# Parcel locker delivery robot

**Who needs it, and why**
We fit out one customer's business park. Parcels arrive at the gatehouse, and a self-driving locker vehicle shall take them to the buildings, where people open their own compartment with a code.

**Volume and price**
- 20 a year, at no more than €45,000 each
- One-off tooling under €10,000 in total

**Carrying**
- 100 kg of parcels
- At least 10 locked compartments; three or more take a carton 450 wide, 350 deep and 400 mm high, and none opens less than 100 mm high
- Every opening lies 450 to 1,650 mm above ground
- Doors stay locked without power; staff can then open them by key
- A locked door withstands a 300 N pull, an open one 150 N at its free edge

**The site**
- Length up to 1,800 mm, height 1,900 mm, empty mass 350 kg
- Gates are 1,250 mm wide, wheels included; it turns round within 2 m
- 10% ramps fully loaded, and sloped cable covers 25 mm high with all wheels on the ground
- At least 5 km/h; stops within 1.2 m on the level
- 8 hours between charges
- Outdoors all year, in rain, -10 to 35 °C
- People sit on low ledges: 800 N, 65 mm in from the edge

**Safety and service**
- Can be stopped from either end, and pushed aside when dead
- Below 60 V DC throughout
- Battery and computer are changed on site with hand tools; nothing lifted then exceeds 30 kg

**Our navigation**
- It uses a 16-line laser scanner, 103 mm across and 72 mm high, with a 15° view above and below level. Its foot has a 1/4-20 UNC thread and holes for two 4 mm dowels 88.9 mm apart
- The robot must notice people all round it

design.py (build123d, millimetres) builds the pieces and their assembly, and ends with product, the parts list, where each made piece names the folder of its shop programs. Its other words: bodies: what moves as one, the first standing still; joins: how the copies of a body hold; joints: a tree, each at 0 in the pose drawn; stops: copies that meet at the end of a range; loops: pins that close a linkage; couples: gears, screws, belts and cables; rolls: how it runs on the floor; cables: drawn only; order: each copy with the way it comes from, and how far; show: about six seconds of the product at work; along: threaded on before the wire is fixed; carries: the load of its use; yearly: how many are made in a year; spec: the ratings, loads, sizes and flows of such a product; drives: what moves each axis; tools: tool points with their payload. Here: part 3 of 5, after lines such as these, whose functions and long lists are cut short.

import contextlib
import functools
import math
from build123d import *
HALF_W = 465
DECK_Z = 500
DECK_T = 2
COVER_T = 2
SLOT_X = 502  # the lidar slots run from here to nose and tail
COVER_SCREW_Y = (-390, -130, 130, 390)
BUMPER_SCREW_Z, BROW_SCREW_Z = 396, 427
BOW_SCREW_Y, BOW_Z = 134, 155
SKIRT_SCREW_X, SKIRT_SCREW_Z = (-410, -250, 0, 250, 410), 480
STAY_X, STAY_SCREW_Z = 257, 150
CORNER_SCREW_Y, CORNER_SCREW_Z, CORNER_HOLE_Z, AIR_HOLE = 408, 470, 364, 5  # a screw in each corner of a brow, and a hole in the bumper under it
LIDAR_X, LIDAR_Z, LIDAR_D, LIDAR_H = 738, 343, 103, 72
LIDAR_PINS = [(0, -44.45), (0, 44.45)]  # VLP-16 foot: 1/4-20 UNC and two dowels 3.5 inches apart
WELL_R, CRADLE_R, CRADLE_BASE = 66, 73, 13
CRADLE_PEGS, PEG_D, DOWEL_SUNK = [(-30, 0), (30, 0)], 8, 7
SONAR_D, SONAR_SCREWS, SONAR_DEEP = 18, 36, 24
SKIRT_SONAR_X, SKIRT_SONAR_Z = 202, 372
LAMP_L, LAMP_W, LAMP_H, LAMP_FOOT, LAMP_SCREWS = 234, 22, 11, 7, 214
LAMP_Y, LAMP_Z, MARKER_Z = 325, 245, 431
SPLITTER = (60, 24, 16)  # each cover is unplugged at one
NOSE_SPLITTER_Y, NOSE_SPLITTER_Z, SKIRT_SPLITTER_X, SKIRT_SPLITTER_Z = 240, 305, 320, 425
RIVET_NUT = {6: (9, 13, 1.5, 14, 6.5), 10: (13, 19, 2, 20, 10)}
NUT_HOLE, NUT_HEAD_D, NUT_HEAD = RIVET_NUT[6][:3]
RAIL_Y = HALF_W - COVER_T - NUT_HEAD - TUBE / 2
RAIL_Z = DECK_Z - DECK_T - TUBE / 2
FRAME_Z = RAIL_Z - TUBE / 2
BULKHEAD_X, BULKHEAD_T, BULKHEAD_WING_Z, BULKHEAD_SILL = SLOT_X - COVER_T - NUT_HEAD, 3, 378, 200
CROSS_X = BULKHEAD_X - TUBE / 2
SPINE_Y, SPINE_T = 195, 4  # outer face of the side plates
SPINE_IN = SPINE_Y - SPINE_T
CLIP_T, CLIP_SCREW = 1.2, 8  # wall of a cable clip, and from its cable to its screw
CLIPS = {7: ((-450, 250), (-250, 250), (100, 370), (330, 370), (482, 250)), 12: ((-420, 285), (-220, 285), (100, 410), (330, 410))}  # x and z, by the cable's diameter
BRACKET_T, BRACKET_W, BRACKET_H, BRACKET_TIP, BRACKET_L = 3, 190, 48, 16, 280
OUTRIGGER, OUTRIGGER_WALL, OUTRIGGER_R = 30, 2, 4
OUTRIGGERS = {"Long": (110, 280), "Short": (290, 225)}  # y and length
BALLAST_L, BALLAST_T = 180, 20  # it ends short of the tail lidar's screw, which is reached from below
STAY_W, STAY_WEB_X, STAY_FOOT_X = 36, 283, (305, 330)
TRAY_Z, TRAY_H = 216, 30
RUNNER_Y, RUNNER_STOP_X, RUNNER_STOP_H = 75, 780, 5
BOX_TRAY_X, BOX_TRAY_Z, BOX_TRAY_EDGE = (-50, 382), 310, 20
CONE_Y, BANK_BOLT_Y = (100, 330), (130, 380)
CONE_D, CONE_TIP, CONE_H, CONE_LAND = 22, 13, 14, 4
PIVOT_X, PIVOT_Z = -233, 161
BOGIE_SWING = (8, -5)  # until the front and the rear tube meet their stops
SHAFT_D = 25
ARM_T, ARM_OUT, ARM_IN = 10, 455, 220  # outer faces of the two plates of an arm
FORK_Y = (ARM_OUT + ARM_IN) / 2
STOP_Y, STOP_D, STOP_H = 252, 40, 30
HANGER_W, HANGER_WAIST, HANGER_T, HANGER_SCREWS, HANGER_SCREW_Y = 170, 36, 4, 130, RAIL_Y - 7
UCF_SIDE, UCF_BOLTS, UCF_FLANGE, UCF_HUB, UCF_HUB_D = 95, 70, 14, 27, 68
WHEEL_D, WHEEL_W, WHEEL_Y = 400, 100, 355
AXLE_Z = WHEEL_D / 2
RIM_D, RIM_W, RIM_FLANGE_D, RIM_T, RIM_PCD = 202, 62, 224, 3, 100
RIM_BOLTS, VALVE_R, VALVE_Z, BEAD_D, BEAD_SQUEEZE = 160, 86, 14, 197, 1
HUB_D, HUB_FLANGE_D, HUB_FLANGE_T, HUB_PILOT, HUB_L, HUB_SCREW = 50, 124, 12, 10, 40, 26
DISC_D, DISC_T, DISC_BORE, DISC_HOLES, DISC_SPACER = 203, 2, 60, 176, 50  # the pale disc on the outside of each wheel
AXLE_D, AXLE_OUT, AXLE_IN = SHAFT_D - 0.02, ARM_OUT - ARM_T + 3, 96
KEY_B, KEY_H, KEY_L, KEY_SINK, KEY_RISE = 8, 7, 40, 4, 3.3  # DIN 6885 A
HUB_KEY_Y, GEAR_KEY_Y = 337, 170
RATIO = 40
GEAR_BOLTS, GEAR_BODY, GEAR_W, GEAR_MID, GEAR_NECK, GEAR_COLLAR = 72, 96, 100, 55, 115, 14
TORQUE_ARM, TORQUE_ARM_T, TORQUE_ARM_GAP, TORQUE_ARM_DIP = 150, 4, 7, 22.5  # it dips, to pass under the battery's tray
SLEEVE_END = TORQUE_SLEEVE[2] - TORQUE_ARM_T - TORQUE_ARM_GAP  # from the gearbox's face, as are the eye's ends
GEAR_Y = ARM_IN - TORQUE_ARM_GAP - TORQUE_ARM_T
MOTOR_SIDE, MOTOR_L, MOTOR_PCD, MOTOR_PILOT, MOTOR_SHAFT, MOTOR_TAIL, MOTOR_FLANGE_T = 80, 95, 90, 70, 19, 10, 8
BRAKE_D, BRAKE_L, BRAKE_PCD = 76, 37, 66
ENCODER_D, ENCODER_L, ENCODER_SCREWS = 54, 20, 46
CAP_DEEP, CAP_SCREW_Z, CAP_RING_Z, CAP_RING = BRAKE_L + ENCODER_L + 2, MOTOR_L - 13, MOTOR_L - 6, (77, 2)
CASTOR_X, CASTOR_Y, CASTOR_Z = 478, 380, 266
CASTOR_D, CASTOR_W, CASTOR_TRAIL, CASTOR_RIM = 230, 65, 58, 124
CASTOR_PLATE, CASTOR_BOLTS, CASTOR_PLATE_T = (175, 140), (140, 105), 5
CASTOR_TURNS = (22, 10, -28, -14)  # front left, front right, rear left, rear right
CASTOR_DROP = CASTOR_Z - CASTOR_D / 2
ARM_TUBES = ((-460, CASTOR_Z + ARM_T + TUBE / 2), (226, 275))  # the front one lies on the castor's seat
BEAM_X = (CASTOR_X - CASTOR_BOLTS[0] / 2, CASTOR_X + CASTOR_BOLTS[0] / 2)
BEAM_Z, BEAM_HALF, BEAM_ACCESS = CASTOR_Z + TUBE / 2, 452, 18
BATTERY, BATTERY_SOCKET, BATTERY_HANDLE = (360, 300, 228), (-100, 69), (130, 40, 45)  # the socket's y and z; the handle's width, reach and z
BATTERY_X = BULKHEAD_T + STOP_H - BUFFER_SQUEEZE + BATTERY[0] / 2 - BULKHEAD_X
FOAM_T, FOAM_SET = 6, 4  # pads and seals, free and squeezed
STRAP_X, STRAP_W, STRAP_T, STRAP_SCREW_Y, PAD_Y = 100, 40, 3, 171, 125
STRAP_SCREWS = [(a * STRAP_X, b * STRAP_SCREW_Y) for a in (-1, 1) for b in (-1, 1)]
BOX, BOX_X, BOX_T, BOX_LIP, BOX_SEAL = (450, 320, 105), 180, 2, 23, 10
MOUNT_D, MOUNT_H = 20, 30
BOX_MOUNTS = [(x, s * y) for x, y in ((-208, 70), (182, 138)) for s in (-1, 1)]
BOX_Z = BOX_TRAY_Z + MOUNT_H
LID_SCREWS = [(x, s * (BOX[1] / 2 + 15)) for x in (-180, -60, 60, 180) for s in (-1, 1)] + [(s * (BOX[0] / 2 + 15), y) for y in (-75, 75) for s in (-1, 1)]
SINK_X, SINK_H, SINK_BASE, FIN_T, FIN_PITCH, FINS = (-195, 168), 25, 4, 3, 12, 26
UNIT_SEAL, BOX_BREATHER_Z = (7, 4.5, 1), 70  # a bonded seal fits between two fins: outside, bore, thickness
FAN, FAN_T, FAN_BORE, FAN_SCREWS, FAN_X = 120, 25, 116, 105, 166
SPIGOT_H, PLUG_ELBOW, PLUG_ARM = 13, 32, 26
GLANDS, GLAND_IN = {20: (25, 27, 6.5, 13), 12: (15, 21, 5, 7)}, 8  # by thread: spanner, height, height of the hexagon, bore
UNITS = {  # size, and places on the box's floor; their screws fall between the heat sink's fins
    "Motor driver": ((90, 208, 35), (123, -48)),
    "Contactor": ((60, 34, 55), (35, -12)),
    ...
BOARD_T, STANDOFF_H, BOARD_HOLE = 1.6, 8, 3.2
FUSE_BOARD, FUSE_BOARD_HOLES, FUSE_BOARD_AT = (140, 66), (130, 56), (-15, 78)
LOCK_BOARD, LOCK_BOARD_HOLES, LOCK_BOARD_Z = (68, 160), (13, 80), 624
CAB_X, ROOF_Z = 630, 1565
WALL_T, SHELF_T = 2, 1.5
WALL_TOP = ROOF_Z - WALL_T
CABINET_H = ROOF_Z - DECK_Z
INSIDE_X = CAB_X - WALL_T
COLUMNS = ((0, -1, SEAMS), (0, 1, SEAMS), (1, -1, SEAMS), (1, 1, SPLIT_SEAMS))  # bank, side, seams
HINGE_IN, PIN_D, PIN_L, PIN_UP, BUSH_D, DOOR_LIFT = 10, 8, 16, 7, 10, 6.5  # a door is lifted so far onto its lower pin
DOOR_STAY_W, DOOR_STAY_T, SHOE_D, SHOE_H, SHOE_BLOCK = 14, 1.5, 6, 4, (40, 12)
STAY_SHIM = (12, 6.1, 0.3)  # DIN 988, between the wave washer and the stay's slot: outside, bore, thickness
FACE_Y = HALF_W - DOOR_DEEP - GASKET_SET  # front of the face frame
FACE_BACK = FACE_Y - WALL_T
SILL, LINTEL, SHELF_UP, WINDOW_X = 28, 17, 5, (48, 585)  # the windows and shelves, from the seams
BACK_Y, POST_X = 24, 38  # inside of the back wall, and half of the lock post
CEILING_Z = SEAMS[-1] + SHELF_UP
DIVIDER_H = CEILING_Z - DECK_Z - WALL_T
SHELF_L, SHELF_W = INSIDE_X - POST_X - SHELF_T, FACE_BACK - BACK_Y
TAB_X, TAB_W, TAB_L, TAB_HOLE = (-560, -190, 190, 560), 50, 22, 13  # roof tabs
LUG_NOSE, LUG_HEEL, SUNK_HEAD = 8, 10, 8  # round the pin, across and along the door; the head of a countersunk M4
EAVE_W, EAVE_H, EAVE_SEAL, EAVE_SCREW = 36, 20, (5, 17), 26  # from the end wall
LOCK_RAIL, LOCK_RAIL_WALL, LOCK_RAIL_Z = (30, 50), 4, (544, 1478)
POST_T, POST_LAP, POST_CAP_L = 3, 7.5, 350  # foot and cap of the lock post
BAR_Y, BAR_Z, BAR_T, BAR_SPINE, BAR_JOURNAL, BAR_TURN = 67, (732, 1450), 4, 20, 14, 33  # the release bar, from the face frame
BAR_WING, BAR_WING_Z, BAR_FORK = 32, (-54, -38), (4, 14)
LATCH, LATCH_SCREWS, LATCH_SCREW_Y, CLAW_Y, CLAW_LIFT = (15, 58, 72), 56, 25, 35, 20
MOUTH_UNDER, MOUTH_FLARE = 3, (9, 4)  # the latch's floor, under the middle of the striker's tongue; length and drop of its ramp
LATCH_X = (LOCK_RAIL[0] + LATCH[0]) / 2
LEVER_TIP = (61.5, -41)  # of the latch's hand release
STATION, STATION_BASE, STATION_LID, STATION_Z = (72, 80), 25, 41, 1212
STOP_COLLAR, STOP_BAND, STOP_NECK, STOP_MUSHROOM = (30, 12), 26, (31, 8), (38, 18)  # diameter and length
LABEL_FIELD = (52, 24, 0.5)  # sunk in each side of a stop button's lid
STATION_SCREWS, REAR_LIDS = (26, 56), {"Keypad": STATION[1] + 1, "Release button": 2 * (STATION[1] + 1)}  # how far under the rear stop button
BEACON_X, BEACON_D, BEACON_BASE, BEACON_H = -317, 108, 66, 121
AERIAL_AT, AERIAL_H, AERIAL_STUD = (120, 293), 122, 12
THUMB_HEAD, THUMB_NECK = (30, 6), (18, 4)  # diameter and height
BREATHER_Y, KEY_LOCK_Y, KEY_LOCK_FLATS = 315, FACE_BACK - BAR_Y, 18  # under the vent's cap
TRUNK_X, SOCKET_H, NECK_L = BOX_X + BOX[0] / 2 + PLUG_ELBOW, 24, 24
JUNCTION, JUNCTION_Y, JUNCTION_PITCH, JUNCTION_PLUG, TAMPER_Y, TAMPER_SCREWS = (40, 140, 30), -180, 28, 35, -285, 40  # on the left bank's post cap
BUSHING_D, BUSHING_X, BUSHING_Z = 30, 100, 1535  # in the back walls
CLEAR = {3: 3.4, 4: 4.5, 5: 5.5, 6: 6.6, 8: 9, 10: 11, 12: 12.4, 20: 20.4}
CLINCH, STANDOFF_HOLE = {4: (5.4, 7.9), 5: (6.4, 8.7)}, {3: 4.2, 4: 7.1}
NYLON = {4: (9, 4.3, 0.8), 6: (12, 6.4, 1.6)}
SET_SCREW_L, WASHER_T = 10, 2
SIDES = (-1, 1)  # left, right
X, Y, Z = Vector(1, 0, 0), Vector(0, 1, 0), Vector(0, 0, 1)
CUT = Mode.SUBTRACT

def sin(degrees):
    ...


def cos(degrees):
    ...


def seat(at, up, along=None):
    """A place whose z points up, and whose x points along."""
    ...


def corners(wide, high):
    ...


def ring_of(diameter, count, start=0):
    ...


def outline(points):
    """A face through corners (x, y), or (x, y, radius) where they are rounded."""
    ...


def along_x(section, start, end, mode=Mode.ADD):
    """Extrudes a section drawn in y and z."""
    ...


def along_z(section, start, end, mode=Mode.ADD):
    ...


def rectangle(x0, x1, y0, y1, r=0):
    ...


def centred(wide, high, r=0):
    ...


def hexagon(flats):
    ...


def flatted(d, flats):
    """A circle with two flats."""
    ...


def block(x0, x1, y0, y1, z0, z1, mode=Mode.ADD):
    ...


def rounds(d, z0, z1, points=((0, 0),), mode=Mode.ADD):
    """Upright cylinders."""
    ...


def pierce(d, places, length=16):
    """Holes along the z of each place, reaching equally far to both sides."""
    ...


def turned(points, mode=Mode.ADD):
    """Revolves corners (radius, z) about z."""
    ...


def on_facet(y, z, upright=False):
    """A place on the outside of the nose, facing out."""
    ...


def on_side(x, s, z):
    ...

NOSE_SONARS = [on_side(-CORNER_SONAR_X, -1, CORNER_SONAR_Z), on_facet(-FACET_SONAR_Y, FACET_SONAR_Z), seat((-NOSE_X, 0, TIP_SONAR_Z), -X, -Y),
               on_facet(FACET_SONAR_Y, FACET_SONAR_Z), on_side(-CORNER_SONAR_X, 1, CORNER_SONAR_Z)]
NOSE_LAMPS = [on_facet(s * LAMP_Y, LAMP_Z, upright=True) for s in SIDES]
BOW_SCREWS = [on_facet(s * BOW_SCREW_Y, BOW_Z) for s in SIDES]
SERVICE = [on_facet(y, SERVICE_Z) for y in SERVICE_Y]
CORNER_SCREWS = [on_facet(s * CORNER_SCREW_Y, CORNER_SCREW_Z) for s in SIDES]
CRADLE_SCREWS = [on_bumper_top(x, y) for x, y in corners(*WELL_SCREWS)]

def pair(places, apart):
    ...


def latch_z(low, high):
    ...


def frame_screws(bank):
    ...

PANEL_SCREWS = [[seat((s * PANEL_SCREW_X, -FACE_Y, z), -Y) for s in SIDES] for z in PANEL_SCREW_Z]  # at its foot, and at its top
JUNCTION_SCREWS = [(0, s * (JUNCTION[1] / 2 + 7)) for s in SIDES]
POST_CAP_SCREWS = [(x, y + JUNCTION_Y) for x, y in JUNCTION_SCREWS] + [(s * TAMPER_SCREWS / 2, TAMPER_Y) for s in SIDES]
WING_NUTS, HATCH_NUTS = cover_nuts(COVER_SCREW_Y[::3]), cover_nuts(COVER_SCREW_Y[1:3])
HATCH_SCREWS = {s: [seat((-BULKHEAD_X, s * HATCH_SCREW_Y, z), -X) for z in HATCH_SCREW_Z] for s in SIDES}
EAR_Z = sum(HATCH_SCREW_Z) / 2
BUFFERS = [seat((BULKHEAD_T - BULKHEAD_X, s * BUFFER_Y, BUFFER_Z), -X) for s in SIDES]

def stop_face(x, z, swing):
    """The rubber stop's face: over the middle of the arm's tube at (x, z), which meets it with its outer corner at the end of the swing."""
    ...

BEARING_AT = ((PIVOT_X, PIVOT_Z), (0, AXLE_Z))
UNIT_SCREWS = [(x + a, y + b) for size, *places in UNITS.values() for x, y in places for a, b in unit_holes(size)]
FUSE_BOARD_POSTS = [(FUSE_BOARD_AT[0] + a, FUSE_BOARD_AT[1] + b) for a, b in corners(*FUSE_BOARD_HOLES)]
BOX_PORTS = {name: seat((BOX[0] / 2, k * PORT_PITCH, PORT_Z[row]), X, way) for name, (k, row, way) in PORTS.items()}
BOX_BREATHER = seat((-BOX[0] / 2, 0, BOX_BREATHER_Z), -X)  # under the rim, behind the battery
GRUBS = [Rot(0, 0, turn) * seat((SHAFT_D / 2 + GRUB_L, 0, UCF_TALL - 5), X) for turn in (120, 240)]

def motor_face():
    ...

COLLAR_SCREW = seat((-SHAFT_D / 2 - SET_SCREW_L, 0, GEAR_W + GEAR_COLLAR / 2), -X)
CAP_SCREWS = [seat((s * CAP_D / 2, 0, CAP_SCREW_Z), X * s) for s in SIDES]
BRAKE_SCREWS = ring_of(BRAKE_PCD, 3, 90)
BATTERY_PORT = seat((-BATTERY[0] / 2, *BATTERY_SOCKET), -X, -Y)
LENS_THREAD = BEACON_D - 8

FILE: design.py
def make_beacon_base():
    """With the tower of LEDs that stands inside the lens."""
    r = BEACON_D / 2
    with BuildPart() as base:
        turned([(0, -NECK_L), (10, -NECK_L), (10, 0), (r - 9, 0), (r - 9, 8), (r, 30, 30), (r, BEACON_BASE), (LENS_THREAD / 2, BEACON_BASE), (LENS_THREAD / 2, BEACON_BASE + 8),
                (22, BEACON_BASE + 8), (22, BEACON_H - 14), (0, BEACON_H - 14)])
    return base.part


def make_beacon_lens():
    r = BEACON_D / 2
    with BuildPart() as lens:
        turned([(LENS_THREAD / 2, BEACON_BASE + 12), (LENS_THREAD / 2, BEACON_BASE), (r, BEACON_BASE), (r - 1.5, BEACON_H, 10), (0, BEACON_H), (0, BEACON_H - 3), (r - 5, BEACON_H - 3, 7)])
    return lens.part


def make_aerial():
    with BuildPart() as aerial:
        turned([(0, -AERIAL_STUD), (6, -AERIAL_STUD), (6, 0), (13, 0), (13, 6), (4.5, 14), (4.5, 48), (6.5, 58), (6.5, AERIAL_H, 5), (0, AERIAL_H)])
    return aerial.part


def make_satellite_puck():
    with BuildPart() as puck:
        turned([(0, -AERIAL_STUD), (6, -AERIAL_STUD), (6, 0), (28, 0), (27, 20, 5), (0, 20)])
    return puck.part


LID_POSTS = corners(STATION[0] - 12, STATION[1] - 12)


def station_base(*drops):
    """A box on the wall at z = 0, for one lid at each drop."""
    posts = [(x, y + drop) for drop in drops for x, y in LID_POSTS]
    with BuildPart() as base:
        along_z(Pos(0, drops[-1] / 2) * centred(STATION[0], STATION[1] + drops[-1], 4), 0, STATION_BASE)
        for drop in drops:
            along_z(Pos(0, drop) * centred(STATION[0] - 5, STATION[1] - 5, 2), 3, STATION_BASE, CUT)
        block(-10, 10, 0, drops[-1] + 10, 3, STATION_BASE - 5, CUT)  # way for the lower lids' leads
        rounds(9, 0, STATION_BASE, posts)
        rounds(2.6, 8, STATION_BASE, posts, CUT)
        rounds(CLEAR[4], 0, 3, corners(*STATION_SCREWS), CUT)
        rounds(CLEAR[12], 0, 3, mode=CUT)
    return base.part


def make_station_base():
    return station_base(0)


def make_triple_station_base():
    """On the rear wall, for a second stop button with the keypad and the brakes' release button under it"""
    return station_base(0, *REAR_LIDS.values())


STATION_TOP = STATION_BASE + STATION_LID


def station_lid():
    along_z(centred(*STATION, 4), STATION_BASE, STATION_TOP)
    along_z(centred(STATION[0] - 22, STATION[1] - 8, 2), STATION_BASE, STATION_TOP - 3, CUT)
    rounds(7.2, STATION_BASE + 5, STATION_TOP, LID_POSTS, CUT)
    rounds(4, STATION_BASE, STATION_TOP, LID_POSTS, CUT)


def make_stop_lid():
    (collar, length), (tall, wide, sunk) = STOP_COLLAR, LABEL_FIELD
    with BuildPart() as lid:
        station_lid()
        rounds(collar, STATION_TOP, STATION_TOP + length)
        block(-15, 15, -18, 18, STATION_BASE + 6, STATION_TOP - 3)  # three contact blocks
        rounds(16.2, STATION_TOP - 8, STATION_TOP + length, mode=CUT)
        rounds(STOP_BAND + 0.2, STATION_TOP + 2, STATION_TOP + length, mode=CUT)
        with Locations(*[(s * STATION[0] / 2, 0, STATION_BASE + STATION_LID / 2) for s in SIDES]):
            Box(2 * sunk, tall, wide, mode=CUT)
    return lid.part


STOP_TRAVEL = 5


def make_stop_head():
    """A mushroom on a neck; the band under the neck goes into the collar when it is pressed."""
    foot, band, neck = (STATION_TOP + STOP_TRAVEL + z for z in (-8, 3, STOP_COLLAR[1]))
    under = neck + STOP_NECK[1]
    r, top = STOP_MUSHROOM[0] / 2, under + STOP_MUSHROOM[1]
    with BuildPart() as head:
        turned([(0, foot), (8, foot), (8, band), (STOP_BAND / 2, band), (STOP_BAND / 2, neck), (STOP_NECK[0] / 2, neck), (STOP_NECK[0] / 2, under),
                (r - 2, under), (r, top - 2, 3), (0, top)])
    return head.part


def make_keypad():
    """It takes the customer's code, on the rear wall"""
    with BuildPart() as keypad:
        station_lid()
        with Locations((0, 0, STATION_TOP)):
            with GridLocations(16, 16, 3, 4):
                Box(12, 12, 4)
    return keypad.part


def make_release_button():
    """Whoever pushes the dead robot holds it down, inside its guard ring"""
    with BuildPart() as button:
        station_lid()
        turned([(r, STATION_TOP + z) for r, z in ((0, 0), (19, 0), (18, 10), (15, 10), (15, 4), (13, 4), (13, 9), (0, 9))])
    return button.part


def neck():
    """The M20 x 1.5 neck of a panel part, behind z = 0."""
    rounds(20, -NECK_L, 0)


def make_main_switch():
    with BuildPart() as switch:
        neck()
        turned([(0, 0), (22, 0), (22, 5), (15, 12), (0, 12)])
        along_z(centred(10, 42, 4), 8, 28)
    return switch.part


def make_reset_button():
    with BuildPart() as button:
        neck()
        turned([(0, 0), (13, 0), (13, 4), (9, 4), (9, 6, 1), (0, 6)])
    return button.part


def make_socket():
    """A round socket with its cap on."""
    with BuildPart() as socket:
        neck()
        turned([(0, 0), (15, 0), (15, 3), (12, 3), (12, 6), (14, 6), (14, SOCKET_H, 2), (0, SOCKET_H)])
    return socket.part


def make_release_switch():
    with BuildPart() as switch:
        neck()
        turned([(0, 0), (14, 0), (14, 6, 1), (8, 8), (0, 8)])
        block(-1, 1, -4, 4, -8, 8, CUT)
    return switch.part


def make_box_socket():
    with BuildPart() as socket:
        neck()
        rounds(26, 0, 3)
        rounds(20, 0, SPIGOT_H)
    return socket.part


def make_angled_plug():
    """Its ring screws onto a socket that stands on z = 0; the cable leaves toward +x."""
    with BuildPart() as plug:
        rounds(26, 4, SPIGOT_H + 5)
        rounds(20, SPIGOT_H, PLUG_ELBOW - 5)
        along_x(Pos(0, PLUG_ELBOW) * centred(20, 20, 6), -10, PLUG_ARM)
        rounds(20, 0, SPIGOT_H, mode=CUT)
    return plug.part


def make_splitter():
    """Its back is z = 0, and its plug is at +x."""
    long, wide, high = SPLITTER
    with BuildPart() as splitter:
        along_z(centred(long - 24, wide, 3), 0, high)
        with Locations(seat((long / 4, 0, high / 2), X)):
            Cylinder(7, long / 2)
    return splitter.part


def junction_port(s, k):
    """The end of plug k on one side."""
    return seat((s * (JUNCTION[0] / 2 + JUNCTION_PLUG), (2 - k) * JUNCTION_PITCH, JUNCTION[2] / 2), X * s)


def make_junction_box():
    """Drawn with its plugs in"""
    wide, long, high = JUNCTION
    with BuildPart() as box:
        along_z(centred(wide, long, 3), 0, high)
        along_z(centred(20, long + 28, 5), 0, 4)
        with Locations(*[junction_port(s, k) for s in SIDES for k in range(5)]):
            Cylinder(8, JUNCTION_PLUG, align=(Align.CENTER, Align.CENTER, Align.MAX))
        rounds(CLEAR[4], 0, 4, JUNCTION_SCREWS, CUT)
    return box.part


def make_tamper_switch():
    """Drawn with its plunger pressed in by the roof."""
    with BuildPart() as switch:
        along_z(centred(TAMPER_SCREWS + 12, 16, 3), 0, 4)
        along_z(centred(26, 16, 3), 0, 36)
        rounds(7, 0, WALL_TOP - CEILING_Z)
        rounds(CLEAR[4], 0, 4, [(s * TAMPER_SCREWS / 2, 0) for s in SIDES], CUT)
    return switch.part


def make_breather():
    """Air passes the membrane under its hood, and water doesn't."""
    with BuildPart() as breather:
        rounds(20, -GLAND_IN, 0)
        along_z(hexagon(27), 0, 6)
        turned([(0, 0), (13, 0), (13, 16, 3), (0, 16)])
        rounds(14, -GLAND_IN, 6, mode=CUT)
        pierce(3, [Rot(0, 0, turn) * seat((0, 0, 10), X) for turn in (0, 60, 120)], 30)
    return breather.part


def make_key_lock_barrel():
    with BuildPart() as barrel:
        along_z(flatted(20, KEY_LOCK_FLATS), -NECK_L, 0)
        turned([(0, 0), (13, 0), (13, 3), (11, 5), (0, 5)])
        rounds(13.1, -NECK_L, 5, mode=CUT)
        rounds(15.1, -20.1, -15.9, mode=CUT)
    return barrel.part


def make_key_lock_plug():
    """Its flat tail reaches down into the fork of the release bar."""
    with BuildPart() as plug:
        rounds(13, -NECK_L - 2, 5)
        rounds(15, -20, -16)
        block(-BAR_FORK[0] / 2, BAR_FORK[0] / 2, -5, 5, BAR_Z[1] + 5 - ROOF_Z, -NECK_L)
        block(-1.1, 1.1, -4, 4, -14, 5, CUT)
    return plug.part


def make_gland(d):
    flats, high, hexagon_h, bore = GLANDS[d]
    with BuildPart() as gland:
        rounds(d, -GLAND_IN, 0)
        along_z(hexagon(flats), 0, hexagon_h)
        turned([(0, 0), (flats / 2 - 0.5, 0), (flats / 2 - 0.5, high, d / 4), (0, high)])
        rounds(bore, -GLAND_IN, high, mode=CUT)
    return gland.part


def make_cable_clip(d):
    """The cable runs along y; the screw is at +x."""
    middle = seat((0, 0, d / 2 + CLIP_T), Y)
    with BuildPart() as clip:
        with Locations(middle):
            Cylinder(d / 2 + CLIP_T, 10)
        block(0, d / 2 + CLIP_SCREW + 5, -5, 5, 0, 2 * CLIP_T)
        pierce(d, [middle])
        rounds(4.4, 0, 2 * CLIP_T, [(d / 2 + CLIP_SCREW, 0)], CUT)
    return clip.part


def make_wall_bushing():
    """A snap bushing: its slit barrel springs in as the barb passes the sheet."""
    r, t = BUSHING_D / 2, SHELF_T
    with BuildPart() as bushing:
        turned([(r - 1.5, 2), (r + 2, 2, 1), (r + 2, 0), (r - 0.1, 0), (r - 0.1, -t), (r + 0.5, -t), (r - 0.5, -t - 6), (r - 1.5, -t - 6)])
        with Locations(*[Rot(0, 0, turn) for turn in (0, 90)]):
            Box(2 * BUSHING_D, 2, 12, align=(Align.CENTER, Align.CENTER, Align.MAX), mode=CUT)
    return bushing.part

# The latch's mouth is at its origin and faces -y

def make_latch_case():
    """The ramp in its mouth lifts the tongue of a door that hangs low."""
    (thick, deep, high), (ramp, drop) = LATCH, MOUTH_FLARE
    with BuildPart() as case:
        along_x(rectangle(0, deep, -high / 2, high / 2, 3), -thick / 2, thick / 2)
        along_x(outline([(0, -MOUTH_UNDER - drop), (ramp, -MOUTH_UNDER), (22, -MOUTH_UNDER), (22, 2.5 + DOOR_LIFT), (0, 2.5 + DOOR_LIFT)]), -thick, thick, CUT)
        block(-1.8, 1.8, 0.8, CLAW_Y + 8, -8, 21, CUT)
        along_x(outline([(CLAW_Y - 5, 0), (CLAW_Y + 8, 6), (deep, -18), (deep, -high / 2), (CLAW_Y, -high / 2)]), -1.8, 1.8, CUT)  # way for the lever
        with Locations(seat((0, CLAW_Y, 0), X)):
            Cylinder(2, thick)
        pierce(CLEAR[4], [seat((0, LATCH_SCREW_Y, s * LATCH_SCREWS / 2), X) for s in SIDES], thick)
    return case.part


def make_latch_claw():
    """Its pivot is in line with the striker, so a pull doesn't lift it; one ramp lets the door slam shut, the other draws it onto its gasket.
    A push on the lever behind it lifts it without power."""
    y, z = LEVER_TIP
    with BuildPart() as claw:
        along_x(outline([(1.5, 3), (10.5, -6), (11.5, -6), (14.8, -2.5), (14.8, 3), (24, 3), (29, -6), (CLAW_Y, -6, 2), (y - 2.5, z - 1.5), (y + 2.4, z + 1.5),
                         (CLAW_Y + 4, 6, 4), (26, 9), (6, 9)]), -1.5, 1.5)
        with Locations(seat((0, y, z), X)):
            Cylinder(3, 3)
        pierce(4.1, [seat((0, CLAW_Y, 0), X)])
    return claw.part


def make_door_bush():
    """Sold oversize; it takes its size from the reamed hole."""
    bore, r = PIN_D / 2 + 0.03, BUSH_D / 2 + 0.02
    with BuildPart() as bush:
        turned([(bore, 1), (7.5, 1), (7.5, 0), (r, 0), (r, -3.9), (r - 0.3, -4.5), (bore, -4.5)])
    return bush.part


# Standard fasteners; a screw bears on z = 0 and points to -z

def shank(d, length):
    turned([(0, 0), (d / 2, 0), (d / 2, 0.5 - length), (d / 2 - 0.5, -length), (0, -length)])


def make_cap_screw(d, length):
    head, key = {3: (5.5, 2.5), 4: (7, 3), 5: (8.5, 4), 6: (10, 5), 6.35: (9.5, 4.76), 8: (13, 6), 10: (16, 8)}[d]
    with BuildPart() as screw:
        shank(d, length)
        rounds(head, 0, d)
        along_z(hexagon(key), 0.45 * d, d, CUT)
    return screw.part


def make_button_screw(d, length):
    head, high, key = {3: (5.7, 1.65, 2), 4: (7.6, 2.2, 2.5), 5: (9.5, 2.75, 3), 6: (10.5, 3.3, 4), 8: (14, 4.4, 5), 10: (17.5, 5.5, 6)}[d]
    with BuildPart() as screw:
        shank(d, length)
        turned([(0, 0), (head / 2, 0), (head / 2, 0.2 * high), (0.38 * head, 0.7 * high), (0.24 * head, high), (0, high)])
        along_z(hexagon(key), 0.4 * high, high, CUT)
    return screw.part


def make_security_screw(d, length):
    """A button head with a pin in its socket, which takes no ordinary key; the six lobes are drawn as a hexagon"""
    plain = make_button_screw(d, length)
    with BuildPart() as screw:
        add(plain)
        rounds(0.25 * d, 0, 0.5 * d)
    return screw.part


def make_sunk_security_screw(d, length):
    """Its head's face is z = 0; the six lobes round its pin are drawn as a hexagon"""
    r, head = d / 2, SUNK_HEAD / 2
    with BuildPart() as screw:
        turned([(0, 0), (head, 0), (r, r - head), (r, 0.5 - length), (r - 0.5, -length), (0, -length)])
        along_z(hexagon(2.5), -1.5, 0, CUT)
        rounds(0.25 * d, -1.5, -0.2)
    return screw.part


def make_shoe_screw():
    """A shoulder screw with a low head; its shoulder stands on z = 0."""
    with BuildPart() as screw:
        shank(4, 10)
        rounds(SHOE_D, 0, SHOE_H)
        rounds(12, SHOE_H, SHOE_H + 1.5)
        along_z(hexagon(3), 2.5, SHOE_H + 1.5, CUT)
    return screw.part


def make_stay_spring():
    """A light wave washer, since the thin stay pushes against its friction as the door is shut."""
    return make_sleeve(*NYLON[6][:2], 0, SHOE_H - NYLON[6][2] - DOOR_STAY_T - STAY_SHIM[2])


def make_dowel(d, length):
    with BuildPart() as dowel:
        rounds(d, 0, length)
        chamfer(dowel.edges().filter_by(GeomType.CIRCLE), d / 10)
    return dowel.part


def make_tapping_screw(d, length):
    head, high = {2.9: (5.5, 2.4), 3.5: (6.6, 2.9)}[d]
    with BuildPart() as screw:
        turned([(0, high), (0.33 * head, high), (head / 2, 0.55 * high), (head / 2, 0), (d / 2, 0), (d / 2, 0.8 * d - length), (0.1 * d, -length), (0, -length)])
        block(-0.25 * head, 0.25 * head, -0.35, 0.35, 0.5 * high, high, CUT)
        block(-0.35, 0.35, -0.25 * head, 0.25 * head, 0.5 * high, high, CUT)
    return screw.part


def make_set_screw(d, length):
    with BuildPart() as screw:
        shank(d, length)
        along_z(hexagon(d / 2), -d / 2, 0, CUT)
    return screw.part


def make_thumb_screw():
    (head, high), (neck, under) = THUMB_HEAD, THUMB_NECK
    with BuildPart() as screw:
        shank(8, 16)
        rounds(neck, 0, under)
        rounds(head, under, under + high)
        chamfer(screw.edges().group_by(Axis.Z)[-1], 0.8)
    return screw.part


def make_lock_nut(d):
    flats, body, high = {6: (10, 5.2, 7), 8: (13, 6.8, 9.2), 10: (16, 8.4, 11.4)}[d]
    with BuildPart() as nut:
        along_z(hexagon(flats), 0, body)
        turned([(0, body), (0.47 * flats, body), (0.4 * flats, high), (0, high)])
        rounds(d, 0, high, mode=CUT)
    return nut.part


def make_panel_nut(d, flats, high):
    with BuildPart() as nut:
        along_z(hexagon(flats), 0, high)
        rounds(d, 0, high, mode=CUT)
    return nut.part


def make_sleeve(outside, bore, z0, z1):
    with BuildPart() as sleeve:
        rounds(outside, z0, z1)
        if bore:
            rounds(bore, z0, z1, mode=CUT)
    return sleeve.part


def make_sealing_washer(d):
    outside, bore, t = NYLON[d]
    return make_sleeve(outside, bore, 0, t)


def make_standoff(d, length, tapped=None):
    with BuildPart() as standoff:
        rounds(STANDOFF_HOLE[d], 0, length)
        rounds(d, length - (tapped or length), length, mode=CUT)
    return standoff.part


def make_clinch_nut(d):
    hole, body = CLINCH[d]
    with BuildPart() as nut:
        turned([(d / 2, -0.9), (hole / 2, -0.9), (hole / 2, 0), (body / 2, 0), (body / 2, 2), (d / 2, 2)])
    return nut.part


def make_rivet_nut(d):
    # Drawn as sold, before its neck is folded behind the sheet
    hole, head, high, long, tapped = RIVET_NUT[d]
    with BuildPart() as nut:
        turned([(d / 2 + 0.5, high), (head / 2, high), (head / 2, 0), (hole / 2, 0), (hole / 2, -long), (d / 2, -long), (d / 2, tapped - long), (d / 2 + 0.5, tapped - long)])
    return nut.part


def make_board_post():
    with BuildPart() as post:
        along_z(hexagon(5.5), 0, STANDOFF_H)
        rounds(3, -6, 0)
        rounds(3, STANDOFF_H - 6, STANDOFF_H, mode=CUT)
    return post.part


# Where the copies stand, what moves as one, and the order in which they go together.
# Every machine screw that has no lock nut is set with medium thread locker.

PLACES, BODIES, JOINS, ORDER = {}, {"chassis": []}, [], []
OPEN = [ORDER]
TURNS = (Pos(), Rot(0, 0, 180))  # nose and tail; left and right bank
OVER = Rot(180, 0, 0)
HANDS = {-1: "left", 1: "right"}


def xyz(v):
    return [round(c, 4) for c in Vector(v)]


def point(place, *at):
    return (place * Pos(*at)).position


def way_of(place, way=Z):
    return point(place, *way) - place.position


def copies(piece, places, body="chassis"):
    before = len(PLACES.setdefault(piece, []))
    PLACES[piece] += places
    names = [f"{piece}-{before + k + 1}" for k in range(len(places))]
    BODIES.setdefault(body, []).extend(names)
    return names


def step_along(names, way, travel, then=(), **more):
    """then: the further moves of their way out."""
    moves = {"path": [xyz(move) for move in (Vector(way) * travel, *then)]} if then else {"from": xyz(way), "travel": travel}
    OPEN[-1].append({"put": names, **moves, **more})


def put(piece, places, way=Z, travel=70, body="chassis", then=()):
    """Fits copies of a piece; each comes from that way in its own axes."""
    names, ways = copies(piece, places, body), {}
    for name, place in zip(names, places):
        ways.setdefault(tuple(xyz(way_of(place, way))), []).append(name)
    for direction, alike in ways.items():
        step_along(alike, direction, travel, then)
    return names


def put_unit(parts, way, travel, then=()):
    """Fits a bought unit, given as (piece, place, body) for each of its parts."""
    names = [copies(piece, [place], body)[0] for piece, place, body in parts]
    step_along(names, way, travel, then)
    return names


@contextlib.contextmanager
def group(name, way, travel, then=(), **more):
    """What is put inside it is built aside, and then fitted as one."""
    OPEN.append([])
    yield
    ORDER.append({"group": name, "steps": OPEN.pop()})
    step_along(["@" + name], way, travel, then, **more)


def join(how, these, those):
    JOINS.extend([a, b, how] for a in these for b in those)


def on(place, points, z=0):
    return [place * Pos(x, y, z) for x, y in points]


def on_each(places, *at):
    return [place * Pos(*at) for place in places]


def behind(places, t):
    """For a nut on the far side of a sheet."""
    return [place * Pos(0, 0, -t) * OVER for place in places]


def rivet_nuts(places, sheet, d=6):
    join("crimp", put(f"Rivet nut M{d}", places, travel=25), [sheet])


def with_nuts(piece, place, way, travel, nuts, then=()):
    """Presses clinch nuts, given by their thread, into a sheet, and then fits it."""
    with group(f"{piece.lower()} {len(PLACES.get(piece, [])) + 1}", way_of(place, way), travel, then):
        sheet = put(piece, [place])
        for d, places in nuts.items():
            join("press", put(f"Clinch nut M{d}", [place * nut for nut in places], travel=10), sheet)
    return sheet


def sealed(fastener, d, places, travel=70):
    """A screw or nut on a nylon washer, where its hole would let water in."""
    put(f"Sealing washer M{d}", places, travel=travel)
    put(fastener, on_each(places, 0, 0, NYLON[d][2]), travel=travel)


def both_ends(places):
    return [turn * place for turn in TURNS for place in places]


JOINTS, STOPS, LOOPS, COUPLES, DRIVES, WHEELS = [], [], [], [], [], []


def hinge(name, fixed, place, axis=Z, **more):
    JOINTS.append({"name": name, "type": "hinge", "on": fixed, "moves": name, "at": xyz(place.position), "axis": xyz(axis), **more})


BATTERY_AT = Pos(BATTERY_X, 0, TRAY_Z)
BOSSES = [seat((PIVOT_X, s * SPINE_Y, PIVOT_Z), Y * s, -Z) for s in SIDES]
STOP_LUGS = [stop_face(x, z, swing) * Pos(0, s * SPINE_Y, STOP_H) * TURNS[s < 0] for s in SIDES for (x, z), swing in zip(ARM_TUBES, BOGIE_SWING)]
HANGERS = [Pos(PIVOT_X, 0, 0) * TURNS[s < 0] for s in SIDES]
BANK_BOLTS = [(s * CROSS_X, -y) for s in SIDES for y in BANK_BOLT_Y]
UNDER_DECK = DECK_Z - DECK_T
BEHIND_COVER = Pos(0, 0, -COVER_T - NUT_HEAD)


def build_frame():
    """MIG welded in a jig, then powder coated. Gives the outriggers."""
    plates = put("Side plate", [Pos(0, SPINE_T / 2 - SPINE_Y, 0)])
    trays = put("Battery tray", [BATTERY_AT * Pos(0, 0, -BRACKET_T)], Y) + put("Box tray", [Pos(0, 0, BOX_TRAY_Z)], Y)
    plates += put("Side plate", [Pos(0, SPINE_Y - SPINE_T / 2, 0)], Y)
    beams = put("Castor beam", [Pos(BEAM_X[0], 0, BEAM_Z)], Y, 2 * BEAM_HALF)
    bulkheads = put("Bulkhead", list(TURNS), -X)
    gussets = put("Gusset", [Pos(BEAM_X[1], s * (SPINE_Y - SPINE_T / 2), BEAM_Z) for s in SIDES], X)
    beams += put("Castor beam", [Pos(BEAM_X[1], 0, BEAM_Z)], Y, 2 * BEAM_HALF)
    join("weld", plates, trays + beams[:1] + bulkheads)
    join("weld", gussets, [bulkheads[1], beams[1]])
    join("weld", put("Beam cap", [Pos(CASTOR_X, 0, BEAM_Z) * turn * Pos(0, -BEAM_HALF - BRACKET_T / 2, 0) for turn in TURNS], -Y), beams)
    ends = put("End cross tube", [Pos(s * CROSS_X, 0, RAIL_Z) for s in SIDES])
    tubes = ends + put("Middle cross tube", [Pos(0, 0, RAIL_Z)])
    rails = put("Deck rail", [Pos(0, s * RAIL_Y, RAIL_Z) * Rot(0, 0, s * 90) for s in SIDES], X)
    join("weld", tubes, plates + rails)
    join("weld", bulkheads, rails)
    for k in (0, 1):
        join("weld", put("Stop lug", STOP_LUGS[2 * k:2 * k + 2], Y) + put("Pivot boss", [BOSSES[k]]), [plates[k]])
    outriggers = []
    for turn, bulkhead, end, s in zip(TURNS, bulkheads, ends, SIDES):
        bow = put("Bumper bow", [turn], -X)
        join("weld", bow, [bulkhead])
        if s < 0:
            join("weld", put("Battery runner", [Pos(0, a * RUNNER_Y, 0) for a in SIDES]), [trays[0], bulkhead, *bow])
        else:
            join("weld", put("Ballast plate", [Pos(BULKHEAD_X + BALLAST_L / 2, 0, BOW_Z)], -Z), [bulkhead, *bow])
        for size, (y, length) in OUTRIGGERS.items():
            outriggers += put(f"{size} outrigger", [turn * Pos(-BULKHEAD_X - length / 2, a * y, UNDER_DECK - OUTRIGGER / 2) * Rot(0, 0, 90) for a in SIDES])
            join("weld", outriggers[-2:], [end])
        for a, screw in zip(SIDES, CORNER_SCREWS):
            bracket = put("Brow bracket", [turn * Pos(0, 0, CORNER_SCREW_Z) * Rot(90 - a * 90, 0, 0)])
            join("weld", bracket, [rails[a * s < 0]])
            rivet_nuts([turn * screw * BEHIND_COVER], *bracket)
        for a, screws in HATCH_SCREWS.items():
            ear = put("Hatch ear", [turn * Pos(0, 0, EAR_Z) * Rot(90 - a * 90, 0, 0)], -Y)
            join("weld", ear, [plates[a * s < 0]])
            rivet_nuts(on_each([turn * screw for screw in screws], 0, 0, -BULKHEAD_T - NUT_HEAD), *ear)
        rivet_nuts([turn * p * BEHIND_COVER for p in BOW_SCREWS], *bow)
        rivet_nuts([turn * p for p in WING_NUTS], bulkhead)
        rivet_nuts([Pos(s * CROSS_X, a * y, UNDER_DECK) for a in SIDES for y in BANK_BOLT_Y], end, 10)
    rivet_nuts(both_ends([Pos(0, -y, UNDER_DECK) for y in CONE_Y]), tubes[-1])
    for s, rail in zip(SIDES, rails):
        rivet_nuts([on_side(x, s, SKIRT_SCREW_Z) * BEHIND_COVER for x in SKIRT_SCREW_X], rail)
        rivet_nuts([seat((PIVOT_X + a * HANGER_SCREWS / 2, s * HANGER_SCREW_Y, FRAME_Z), -Z) for a in SIDES], rail)
    for name, d, sides in (("Cable clip", 7, SIDES), ("Battery lead clip", 12, SIDES[:1])):
        clips = [seat((x, s * SPINE_IN, z), -Y * s, -Z) for s in sides for x, z in CLIPS[d]]
        put(name, clips, travel=30)
        put("Clip screw", on_each(clips, d / 2 + CLIP_SCREW, 0, 2 * CLIP_T), travel=30)
    return outriggers


def fit_castor(k, name, carrier, clamped):
    """Bolts castor k under a seat or the beams, clamped thick."""
    plate = Pos(SIDES[k // 2] * CASTOR_X, SIDES[k % 2] * CASTOR_Y, CASTOR_Z)
    fork = plate * Rot(0, 0, CASTOR_TURNS[k])
    axle = fork * seat((CASTOR_TRAIL, 0, -CASTOR_DROP), Y)
    swivel, wheel = f"{name} swivel", f"{name} castor"
    parts = put_unit([("Castor plate", plate, carrier), ("Castor fork", fork, swivel), ("Castor axle", axle, swivel), ("Castor rim", axle, wheel), ("Castor tyre", axle, wheel)], -Z, 30)
    put("Castor screw", on(plate, corners(*CASTOR_BOLTS), clamped), body=carrier)
    for s in SIDES:
        nuts = behind(on(plate, [(a * CASTOR_BOLTS[0] / 2, s * CASTOR_BOLTS[1] / 2) for a in SIDES]), CASTOR_PLATE_T)
        put("Lock nut M10", nuts, travel=22, body=carrier, then=[Y * s * 75, -Z * 260])
    hinge(swivel, carrier, plate)
    hinge(wheel, swivel, axle, -way_of(axle))
    WHEELS.append([wheel, parts[-1]])


def gearbox_at(s, along=X):
    return seat((0, s * GEAR_Y, AXLE_Z), -Y * s, along)


def fit_wheel(s, bearings):
    """Axle, wheel and both bearings are put together on the bench, and go up into the drop-outs as one."""
    arm, wheel = f"{HANDS[s]} bogie", f"{HANDS[s]} wheel"
    axle = seat((0, s * AXLE_IN, AXLE_Z), Y * s, Z)
    hub, rim = axle * Pos(0, 0, WHEEL_Y - RIM_T - AXLE_IN), axle * Pos(0, 0, WHEEL_Y - AXLE_IN)
    hub_key, gear_key = (axle * seat((SHAFT_D / 2 - KEY_SINK, 0, y - AXLE_IN), X, Z) for y in (HUB_KEY_Y, GEAR_KEY_Y))
    rim_bolts = ring_of(RIM_BOLTS, 4, 45)
    with group(wheel, -Z, 330):
        put("Axle", [axle], body=wheel)
        put("Key", [hub_key], travel=20, body=wheel)
        put("Hub", [hub], travel=150, body=wheel)
        over_key_and_shaft = [hub * seat((SHAFT_D / 2 + KEY_H - KEY_SINK + SET_SCREW_L, 0, -HUB_SCREW), X), hub * seat((0, SHAFT_D / 2 + SET_SCREW_L, -HUB_SCREW), Y)]
        put("Set screw", over_key_and_shaft, body=wheel)
        put("Rim half", [rim * OVER], -Z, 150, wheel)
        tyre = put("Drive tyre", [rim], travel=150, body=wheel)
        put("Rim half", [rim], travel=150, body=wheel)
        put("Wheel screw", on(rim, ring_of(RIM_PCD, 4, 45), RIM_T), body=wheel)
        put("Disc spacer", on(rim, rim_bolts, RIM_T), body=wheel)
        put("Lock nut M8", behind(on(rim, rim_bolts), RIM_T), body=wheel)  # they keep the rim shut when it is off the hub
        put("Wheel disc", [rim * Pos(0, 0, RIM_T + DISC_SPACER)], body=wheel)
        put("Disc screw", on(rim, rim_bolts, RIM_T + DISC_SPACER + DISC_T), body=wheel)
        for place in bearings:
            put_unit([("Bearing housing", place, arm), ("Bearing ring", place, wheel)], way_of(place, -Z), 180)
        put("Grub screw", [place * grub for place in bearings for grub in GRUBS], travel=250, body=wheel)
        put("Key", [gear_key], travel=20, body=wheel)
    hinge(wheel, arm, rim, -Y)
    WHEELS.append([wheel, *tyre])


def fit_gearmotor(s):
    """It rides on the axle's end, and only its torque arm reaches the fork. It is lifted in between the side plates and slid outward;
    with it off, the inner bearing's screws are free, and the wheel drops out."""
    arm, wheel, rotor = (f"{HANDS[s]} {body}" for body in ("bogie", "wheel", "rotor"))
    gearbox, output = gearbox_at(s), gearbox_at(s, Z)
    motor = gearbox * motor_face()
    brake = motor * Pos(0, 0, MOTOR_L)
    encoder = brake * Pos(0, 0, BRAKE_L)
    lever = gearbox * Rot(0, 0, s * TORQUE_ARM_DIP)
    eye = lever * Pos(-TORQUE_ARM, 0, 0)
    with group(f"{HANDS[s]} gearmotor", -Y * s, 130, then=[-Z * 260]):
        gears = put_unit([("Gearbox housing", gearbox, arm), ("Gearbox output", output, wheel), ("Gearbox input", motor, rotor)], Z, 50)
        with group(f"{HANDS[s]} torque arm", Y * s, 70):
            plate = put("Torque arm", [lever], body=arm)
            boss = put("Torque eye", [eye], body=arm)
            join("weld", boss, plate)  # MIG, then reamed and coated
            shell, rubber, sleeve = put_unit([(piece, eye, arm) for piece in ("Torque shell", "Torque bush", "Torque sleeve")], -Y * s, 50)
            join("glue", [rubber], [shell, sleeve])  # vulcanised on, by the bush's maker
            join("press", [shell], boss)
        put("Gearbox screw", behind(on(gearbox, ring_of(GEAR_BOLTS, 4)), TORQUE_ARM_T), body=arm)
        windings = put_unit([("Motor stator", motor, arm), ("Motor rotor", motor, rotor)], X, 50)
        put("Motor screw", on(motor, ring_of(MOTOR_PCD, 4, 45), MOTOR_FLANGE_T), travel=110, body=arm)
        put("Cap ring", [motor * Pos(0, 0, CAP_RING_Z)], body=arm)
        put_unit([("Brake body", brake, arm), ("Brake disc", brake, rotor)], X, 70)
        put("Brake screw", on(brake, BRAKE_SCREWS, BRAKE_L), body=arm)
        disc = put_unit([("Encoder case", encoder, arm), ("Encoder disc", encoder, rotor)], X, 30)[1:]
        put("Encoder screw", on(encoder, ring_of(ENCODER_SCREWS, 2), 3), body=arm)
        put("Brake cap", [brake], travel=90, body=arm)
        put("Brake cap screw", [motor * screw for screw in CAP_SCREWS], travel=20, body=arm)
    join("press", disc, windings[1:])  # a push-on hub, on the shaft's flat
    put("Torque screw", [eye * Pos(0, 0, SLEEVE_END)], body=arm)  # 40 N m clamps the sleeve on a bare spot of the arm plate, so that the screw isn't bent
    put("Set screw", [output * COLLAR_SCREW], body=wheel)
    hinge(rotor, arm, motor, X)
    COUPLES.append({"follows": rotor, "drive": wheel, "ratio": s * RATIO, "between": [gears[2], gears[1]], "unit": True})
    DRIVES.append({"joint": wheel, "by": windings, "rated": 57, "peak": 133, "speed": 450, "brake": True})


def build_bogie(s):
    """With its skirt and hanger off, it slides off the shaft sideways."""
    hand, k = HANDS[s], s > 0
    arm, bolts = f"{hand} bogie", corners(UCF_BOLTS, UCF_BOLTS)
    hinge(arm, "chassis", BOSSES[k], Y, range=sorted(BOGIE_SWING), holds_by="load")  # it follows the ground
    grubs_in_reach = Vector(-cos(30), 0, sin(30))
    pivot_bearings, axle_bearings = ([seat((x, s * y, z), Y * inward, Z) for y, inward in ((ARM_IN + ARM_T, s), (ARM_OUT - ARM_T, -s))] for x, z in BEARING_AT)
    pivot_rings = [seat(place.position, way_of(place), grubs_in_reach) for place in pivot_bearings]

    with group(arm, Y * s, 380):
        # The fork is MIG welded and coated before anything is fitted to it
        plates = put("Arm plate", [Pos(0, s * (ARM_IN + ARM_T / 2), 0)], body=arm)
        castor_seat = put("Castor seat", [Pos(-CASTOR_X, s * FORK_Y, CASTOR_Z) * TURNS[k]], -Y, body=arm)
        tubes = put("Arm tube", [Pos(x, s * FORK_Y, z) for x, z in ARM_TUBES], Y * s, body=arm)
        plates += put("Arm plate", [Pos(0, s * (ARM_OUT - ARM_T / 2), 0)], Y * s, body=arm)
        join("weld", plates, tubes + castor_seat)
        join("weld", tubes[:1], castor_seat)
        for tube, at, stop in zip(tubes, BOGIE_SWING, (1, 2)):
            STOPS.append({"joint": arm, "at": at, "between": [tube, f"Rubber stop-{2 * k + stop}"]})

        for place, ring in zip(pivot_bearings, pivot_rings):
            put_unit([("Bearing housing", place, arm), ("Bearing ring", ring, "chassis")], way_of(place), 40)
            put("Bearing screw", behind(on(place, bolts), ARM_T), body=arm)
            put("Lock nut M10", on(place, bolts, UCF_FLANGE), travel=30, body=arm)
        fit_wheel(s, axle_bearings)
        for place in axle_bearings:
            for a in SIDES:
                put("Lock nut M10", on(place, [(x, y) for x, y in bolts if x * a > 0], UCF_FLANGE), X * a, 200, arm)
            put("Bearing screw", behind(on(place, bolts), ARM_T), body=arm)
        fit_castor(k, f"front {hand}", arm, ARM_T)
    put("Grub screw", [ring * grub for ring in pivot_rings for grub in GRUBS], travel=60)
    put("Pivot hanger", [HANGERS[k]], Y)
    put("Frame screw", behind(on(HANGERS[k], [(a * HANGER_SCREWS / 2, HANGER_SCREW_Y) for a in SIDES], FRAME_Z), NUT_HEAD + HANGER_T), travel=330)


ELECTRONICS = Pos(BOX_X, 0, BOX_Z)


def fit_deck(outriggers):
    with group("deck", Z, 60):
        deck = put("Deck", [Pos(0, 0, UNDER_DECK)])
        gland = Pos(TRUNK_X, 0, DECK_Z)
        put("Cable gland M20", [gland])
        put("Panel nut M20", behind([gland], DECK_T))
    join("glue", deck, outriggers)  # MS polymer, so that the ledges don't drum
    cones = both_ends([Pos(0, -y, DECK_Z) for y in CONE_Y])
    put("Centring cone", cones)
    put("Cone screw", on_each(cones, 0, 0, CONE_H))


def fit_battery():
    """It is lifted over the runners' noses, slides in along them, is screwed down from below and plugged in from the front."""
    with group("battery", -X, 300, then=[Z * (RUNNER_STOP_H + 1), -X * 430]):
        pack = put("Battery", [BATTERY_AT])
        for k, at in enumerate(on(BATTERY_AT, [(s * STRAP_X, 0) for s in SIDES]), 1):
            pads = put("Battery pad", on(at, [(0, s * PAD_Y) for s in SIDES], BATTERY[2]))
            with group(f"strap {k}", Z, 260):
                strap = put("Battery strap", [at])
                rivet_nuts(behind(on(at, [(0, s * STRAP_SCREW_Y) for s in SIDES]), -NUT_HEAD), *strap)
            join("glue", pads, pack + strap)
    put("Frame screw", behind(on(BATTERY_AT, STRAP_SCREWS), BRACKET_T))
    put("Battery plug", [BATTERY_AT * BATTERY_PORT])


def fit_electronics():
    """The box is wired and closed on the bench, slides in at the tail, is screwed down from below and plugged in from behind."""
    fan, ports = Pos(FAN_X, 0, BOX_TRAY_Z - BRACKET_T), [ELECTRONICS * port for port in BOX_PORTS.values()]
    put("Fan", [fan], -Z)
    put("Fan screw", behind(on(fan, corners(FAN_SCREWS, FAN_SCREWS)), FAN_T))
    with group("electronics", X, 660):
        box = put("Electronics box", [ELECTRONICS])
        with group("box rim", Z, 20):
            rim = put("Box rim", [ELECTRONICS * Pos(0, 0, BOX[2] - BOX_T)])
            join("press", put("Lid standoff", on(ELECTRONICS, LID_SCREWS, BOX[2] - BOX_T), -Z, 20), rim)
        join("weld", rim, box)  # TIG, all round
        join("press", put("Board standoff", on(ELECTRONICS, FUSE_BOARD_POSTS), -Z, 20), box)  # clinched: the sheet flows into a groove under the head
        put("Box socket", ports, travel=30)
        put("Breather", [ELECTRONICS * BOX_BREATHER], travel=30)
        put("Panel nut M20", behind([*ports, ELECTRONICS * BOX_BREATHER], BOX_T), travel=30)
        put("Rubber mount", on(ELECTRONICS, BOX_MOUNTS, -MOUNT_H), -Z)
        sealed("Lock nut M6", 6, on(ELECTRONICS, BOX_MOUNTS, BOX_T), 120)
        join("glue", put("Heat sink", [ELECTRONICS], -Z), box)  # a bead of MS polymer all round the paste keeps water out of the joint
        for name, (_, *places) in UNITS.items():
            put(name, on(ELECTRONICS, places, BOX_T), travel=120)
        put("Unit seal", behind(on(ELECTRONICS, UNIT_SCREWS), SINK_BASE), travel=40)
        put("Unit screw", behind(on(ELECTRONICS, UNIT_SCREWS), SINK_BASE + UNIT_SEAL[2]), travel=40)
        put("Fuse board", on(ELECTRONICS, [FUSE_BOARD_AT], STANDOFF_H), travel=120)
        put("Board screw", on(ELECTRONICS, FUSE_BOARD_POSTS, STANDOFF_H + BOARD_T), travel=120)
        join("glue", put("Box gasket", [ELECTRONICS * Pos(0, 0, BOX[2])]), rim)
        put("Box lid", [ELECTRONICS * Pos(0, 0, BOX[2] + FOAM_SET)])
        put("Lid screw", on(ELECTRONICS, LID_SCREWS, BOX[2] + FOAM_SET + BOX_T))
    put("Mount screw", behind(on(ELECTRONICS, BOX_MOUNTS, -MOUNT_H), BRACKET_T), travel=50)
    put("Box plug", ports, travel=30)


SKIRT_SONARS = {s: [on_side(a * SKIRT_SONAR_X, s, SKIRT_SONAR_Z) for a in SIDES] for s in SIDES}
MARKERS = {s: on_side(0, s, MARKER_Z) for s in SIDES}
LIDAR = Pos(-LIDAR_X, 0, LIDAR_Z)
SERVICE_PARTS = ("Charge socket", "Release switch", "Reset button", "Main switch")
SKIRT_SPLITTERS = {s: on_side(SKIRT_SPLITTER_X, s, SKIRT_SPLITTER_Z) * Pos(0, 0, -COVER_T) * OVER for s in SIDES}
NOSE_SPLITTERS = {s: on_facet(s * NOSE_SPLITTER_Y, NOSE_SPLITTER_Z) * Pos(0, 0, -COVER_T) * OVER * TURNS[s < 0] for s in SIDES}


def fit_sensors_and_lamps(cover, splitters, sonars, lamp, lamps):
    join("glue", put("Splitter", splitters, travel=30), cover)
    put("Sonar", sonars, -Z, 30)
    put("Sonar screw", pair(sonars, SONAR_SCREWS), travel=20)
    put(lamp, lamps, travel=20)
    put("Lamp screw", on_each(pair(lamps, LAMP_SCREWS), 0, 0, LAMP_FOOT), travel=20)


def fit_covers():
    for end, turn in zip(("Nose", "Tail"), TURNS):
        lidar, out = turn * LIDAR, way_of(turn, -X)
        with group(f"{end.lower()} hatch", out, 340):
            hatch = put("Hatch", [turn])
            join("weld", put("Lidar bracket", [turn * Pos(-BULKHEAD_X, 0, LIDAR_Z - CRADLE_BASE - BRACKET_T) * TURNS[1]], X), hatch)
            rivet_nuts([turn * p for p in HATCH_NUTS], *hatch)
            if end == "Nose":  # two buffers push the battery against the tray's rear edge
                put("Rubber stop", BUFFERS, -Z)
                put("Lock nut M8", on_each(BUFFERS, 0, 0, BULKHEAD_T))
            put("Lidar cradle", [lidar])
            put("Lidar dowel", on(lidar, LIDAR_PINS, -DOWEL_SUNK))
        put("Cover screw", [turn * p for s in SIDES for p in HATCH_SCREWS[s]], travel=320)
        with group(f"{end.lower()} bumper", out, 330):
            wall = put(f"{end} bumper", [turn])
            join("weld", wall, put("Bumper top", [turn]))  # TIG, ground flush
            splitters = [turn * NOSE_SPLITTERS[s] for s in (SIDES if end == "Tail" else SIDES[:1])]
            fit_sensors_and_lamps(wall, splitters, [turn * p for p in NOSE_SONARS], f"{end} lamp", [turn * p for p in NOSE_LAMPS])
            for name, place in zip(SERVICE_PARTS, SERVICE if end == "Tail" else []):
                put(name, [turn * place], travel=40)
                put("Panel nut M20", behind([turn * place], COVER_T), travel=40)
        put("Cover screw", [turn * seat((-SLOT_X, y, BUMPER_SCREW_Z), -X) for y in COVER_SCREW_Y], travel=320)
        put("Cover screw", [turn * p for p in BOW_SCREWS])
        put("Cradle screw", [turn * p for p in CRADLE_SCREWS], travel=40)
        put_unit([("Lidar case", lidar, "chassis"), ("Lidar window", lidar, "chassis")], Z, 170)
        put("Lidar screw", behind([lidar], CRADLE_BASE + BRACKET_T))
        with group(f"{end.lower()} brow", out, 330):
            join("weld", put("Brow", [turn]), put("Soffit", [turn], -Z))
        put("Cover screw", [turn * seat((-SLOT_X, y, BROW_SCREW_Z), -X) for y in COVER_SCREW_Y], travel=320)
        put("Cover screw", [turn * p for p in CORNER_SCREWS])
    for s, hand in HANDS.items():
        with group(f"{hand} stay", Y * s, 300):
            stay = put("Skirt stay", [Pos(0, 0, STAY_SCREW_Z) * Rot(90 - s * 90, 0, 0)])
            rivet_nuts([on_side(STAY_X, s, STAY_SCREW_Z) * BEHIND_COVER], *stay)
        feet = [seat((x, s * (SPINE_Y + BRACKET_T), STAY_SCREW_Z), Y * s) for x in STAY_FOOT_X]
        put("Stay screw", feet, travel=300)
        put("Lock nut M6", behind(feet, BRACKET_T + SPINE_T), travel=30)
        with group(f"{hand} skirt", Y * s, 60):
            skirt = put("Side skirt", [Pos(0, s * (HALF_W - COVER_T / 2), 0)])
            fit_sensors_and_lamps(skirt, [SKIRT_SPLITTERS[s]], SKIRT_SONARS[s], "Side marker", [MARKERS[s]])
        put("Cover screw", [on_side(x, s, SKIRT_SCREW_Z) for x in SKIRT_SCREW_X] + [on_side(STAY_X, s, STAY_SCREW_Z)])
        put("Shaft washer", [on_side(PIVOT_X, s, PIVOT_Z)])
        put("Shaft screw", [on_side(PIVOT_X, s, PIVOT_Z) * Pos(0, 0, WASHER_T)])


# Lockers 1 to 13, down each column from the viewer's left; bank 1 faces +y
LOCKERS = [(bank, s, *row) for bank, s, seams in COLUMNS[2:] + COLUMNS[:2] for row in list(zip(seams, seams[1:]))[::-1]]
STATIONS = both_ends([seat((-CAB_X, 0, STATION_Z), -X, Y)])
LOCK_BOARD_AT = seat((0, LOCK_RAIL[1] + STANDOFF_H - FACE_BACK, LOCK_BOARD_Z), Y, X)

JUNCTION_AT, TAMPER_AT = Pos(0, JUNCTION_Y, CEILING_Z), Pos(0, TAMPER_Y, CEILING_Z)
BANK_DOORS = ("Six door", "Seven door")
EAVE_Z = WALL_TOP - FOAM_SET


def latch_at(bank, s, low, high):
    return TURNS[bank] * Pos(s * LATCH_X, -FACE_BACK, latch_z(low, high))


def tab_nuts(face, t):
    return behind([Pos(x, TAB_HOLE - face, WALL_TOP) for x in TAB_X], t)


def build_bank(bank):
    """TIG welded from the inside, so that no fastener shows, then powder coated. Gives its end walls and eaves."""
    turn, hand, shelves, eaves = TURNS[bank], HANDS[SIDES[bank]], [], []
    with group(f"{hand} bank", Z, 40):
        floor = put("Bank floor", [turn * Pos(0, 0, DECK_Z)])
        back = with_nuts("Back wall", turn, Z, CABINET_H, {5: tab_nuts(BACK_Y, SHELF_T)})
        dividers = put("Divider", [turn * Pos(s * POST_X, 0, DECK_Z + WALL_T + DIVIDER_H / 2) * Rot(0, 90 - s * 90, 0) for s in SIDES], -Y, 10, then=[Z * CABINET_H])
        join("weld", floor, back + dividers)
        join("weld", back, dividers)
        foot_nuts, cap_nuts = (behind(screws, WALL_T + POST_T) for screws in PANEL_SCREWS)
        if bank == 0:
            cap_nuts += behind(on(Pos(), POST_CAP_SCREWS, CEILING_Z), POST_T)
        join("weld", with_nuts("Post foot", turn, Z, CABINET_H, {4: foot_nuts}) + with_nuts("Post cap", turn, Z, 70, {4: cap_nuts}), dividers)
        walls = [put(f"{HANDS[s].title()} end wall", [turn], X * s)[0] for s in SIDES]
        join("weld", walls, floor + back)
        for (_, s, seams), divider, wall in zip(COLUMNS[2 * bank:], dividers, walls):
            for seam in seams[1:]:
                shelf = put("Shelf", [turn * Pos(s * (INSIDE_X - SHELF_L / 2), -BACK_Y - SHELF_W / 2, seam + SHELF_UP) * OVER], Y, 4, then=[Z * (ROOF_Z + 20 - seam)])
                join("weld", shelf, [divider, wall, *back])
                shelves += shelf
        # Each rail of the face frame is stitched to the top and the lower edge of its shelf's flange: 20 long to both sides of the lug's screws, then every 80.
        # So the shelf takes the pull of stay and hinge in its own plane.
        nuts = {5: tab_nuts(FACE_Y, WALL_T), 4: behind(frame_screws(bank), WALL_T)}
        join("weld", with_nuts(f"{BANK_DOORS[bank]} frame", turn, -Y, 5, nuts, then=[Z * CABINET_H]), floor + dividers + walls + shelves)
        for s, wall in zip(SIDES, walls):
            eaves += with_nuts("Eave", turn * Pos(s * INSIDE_X, -BACK_Y - SHELF_W / 2, EAVE_Z) * TURNS[s > 0], Z, 40, {5: behind([Pos(EAVE_SCREW, 0, 0)], WALL_T)})
            join("weld", eaves[-1:], [wall])
        join("snap", put("Wall bushing", [turn * seat((s * BUSHING_X, SHELF_T - BACK_Y, BUSHING_Z), Y) for s in SIDES], travel=40), back)
    put("Bank bolt", on(turn, BANK_BOLTS, DECK_Z + WALL_T), travel=120)
    return walls, eaves
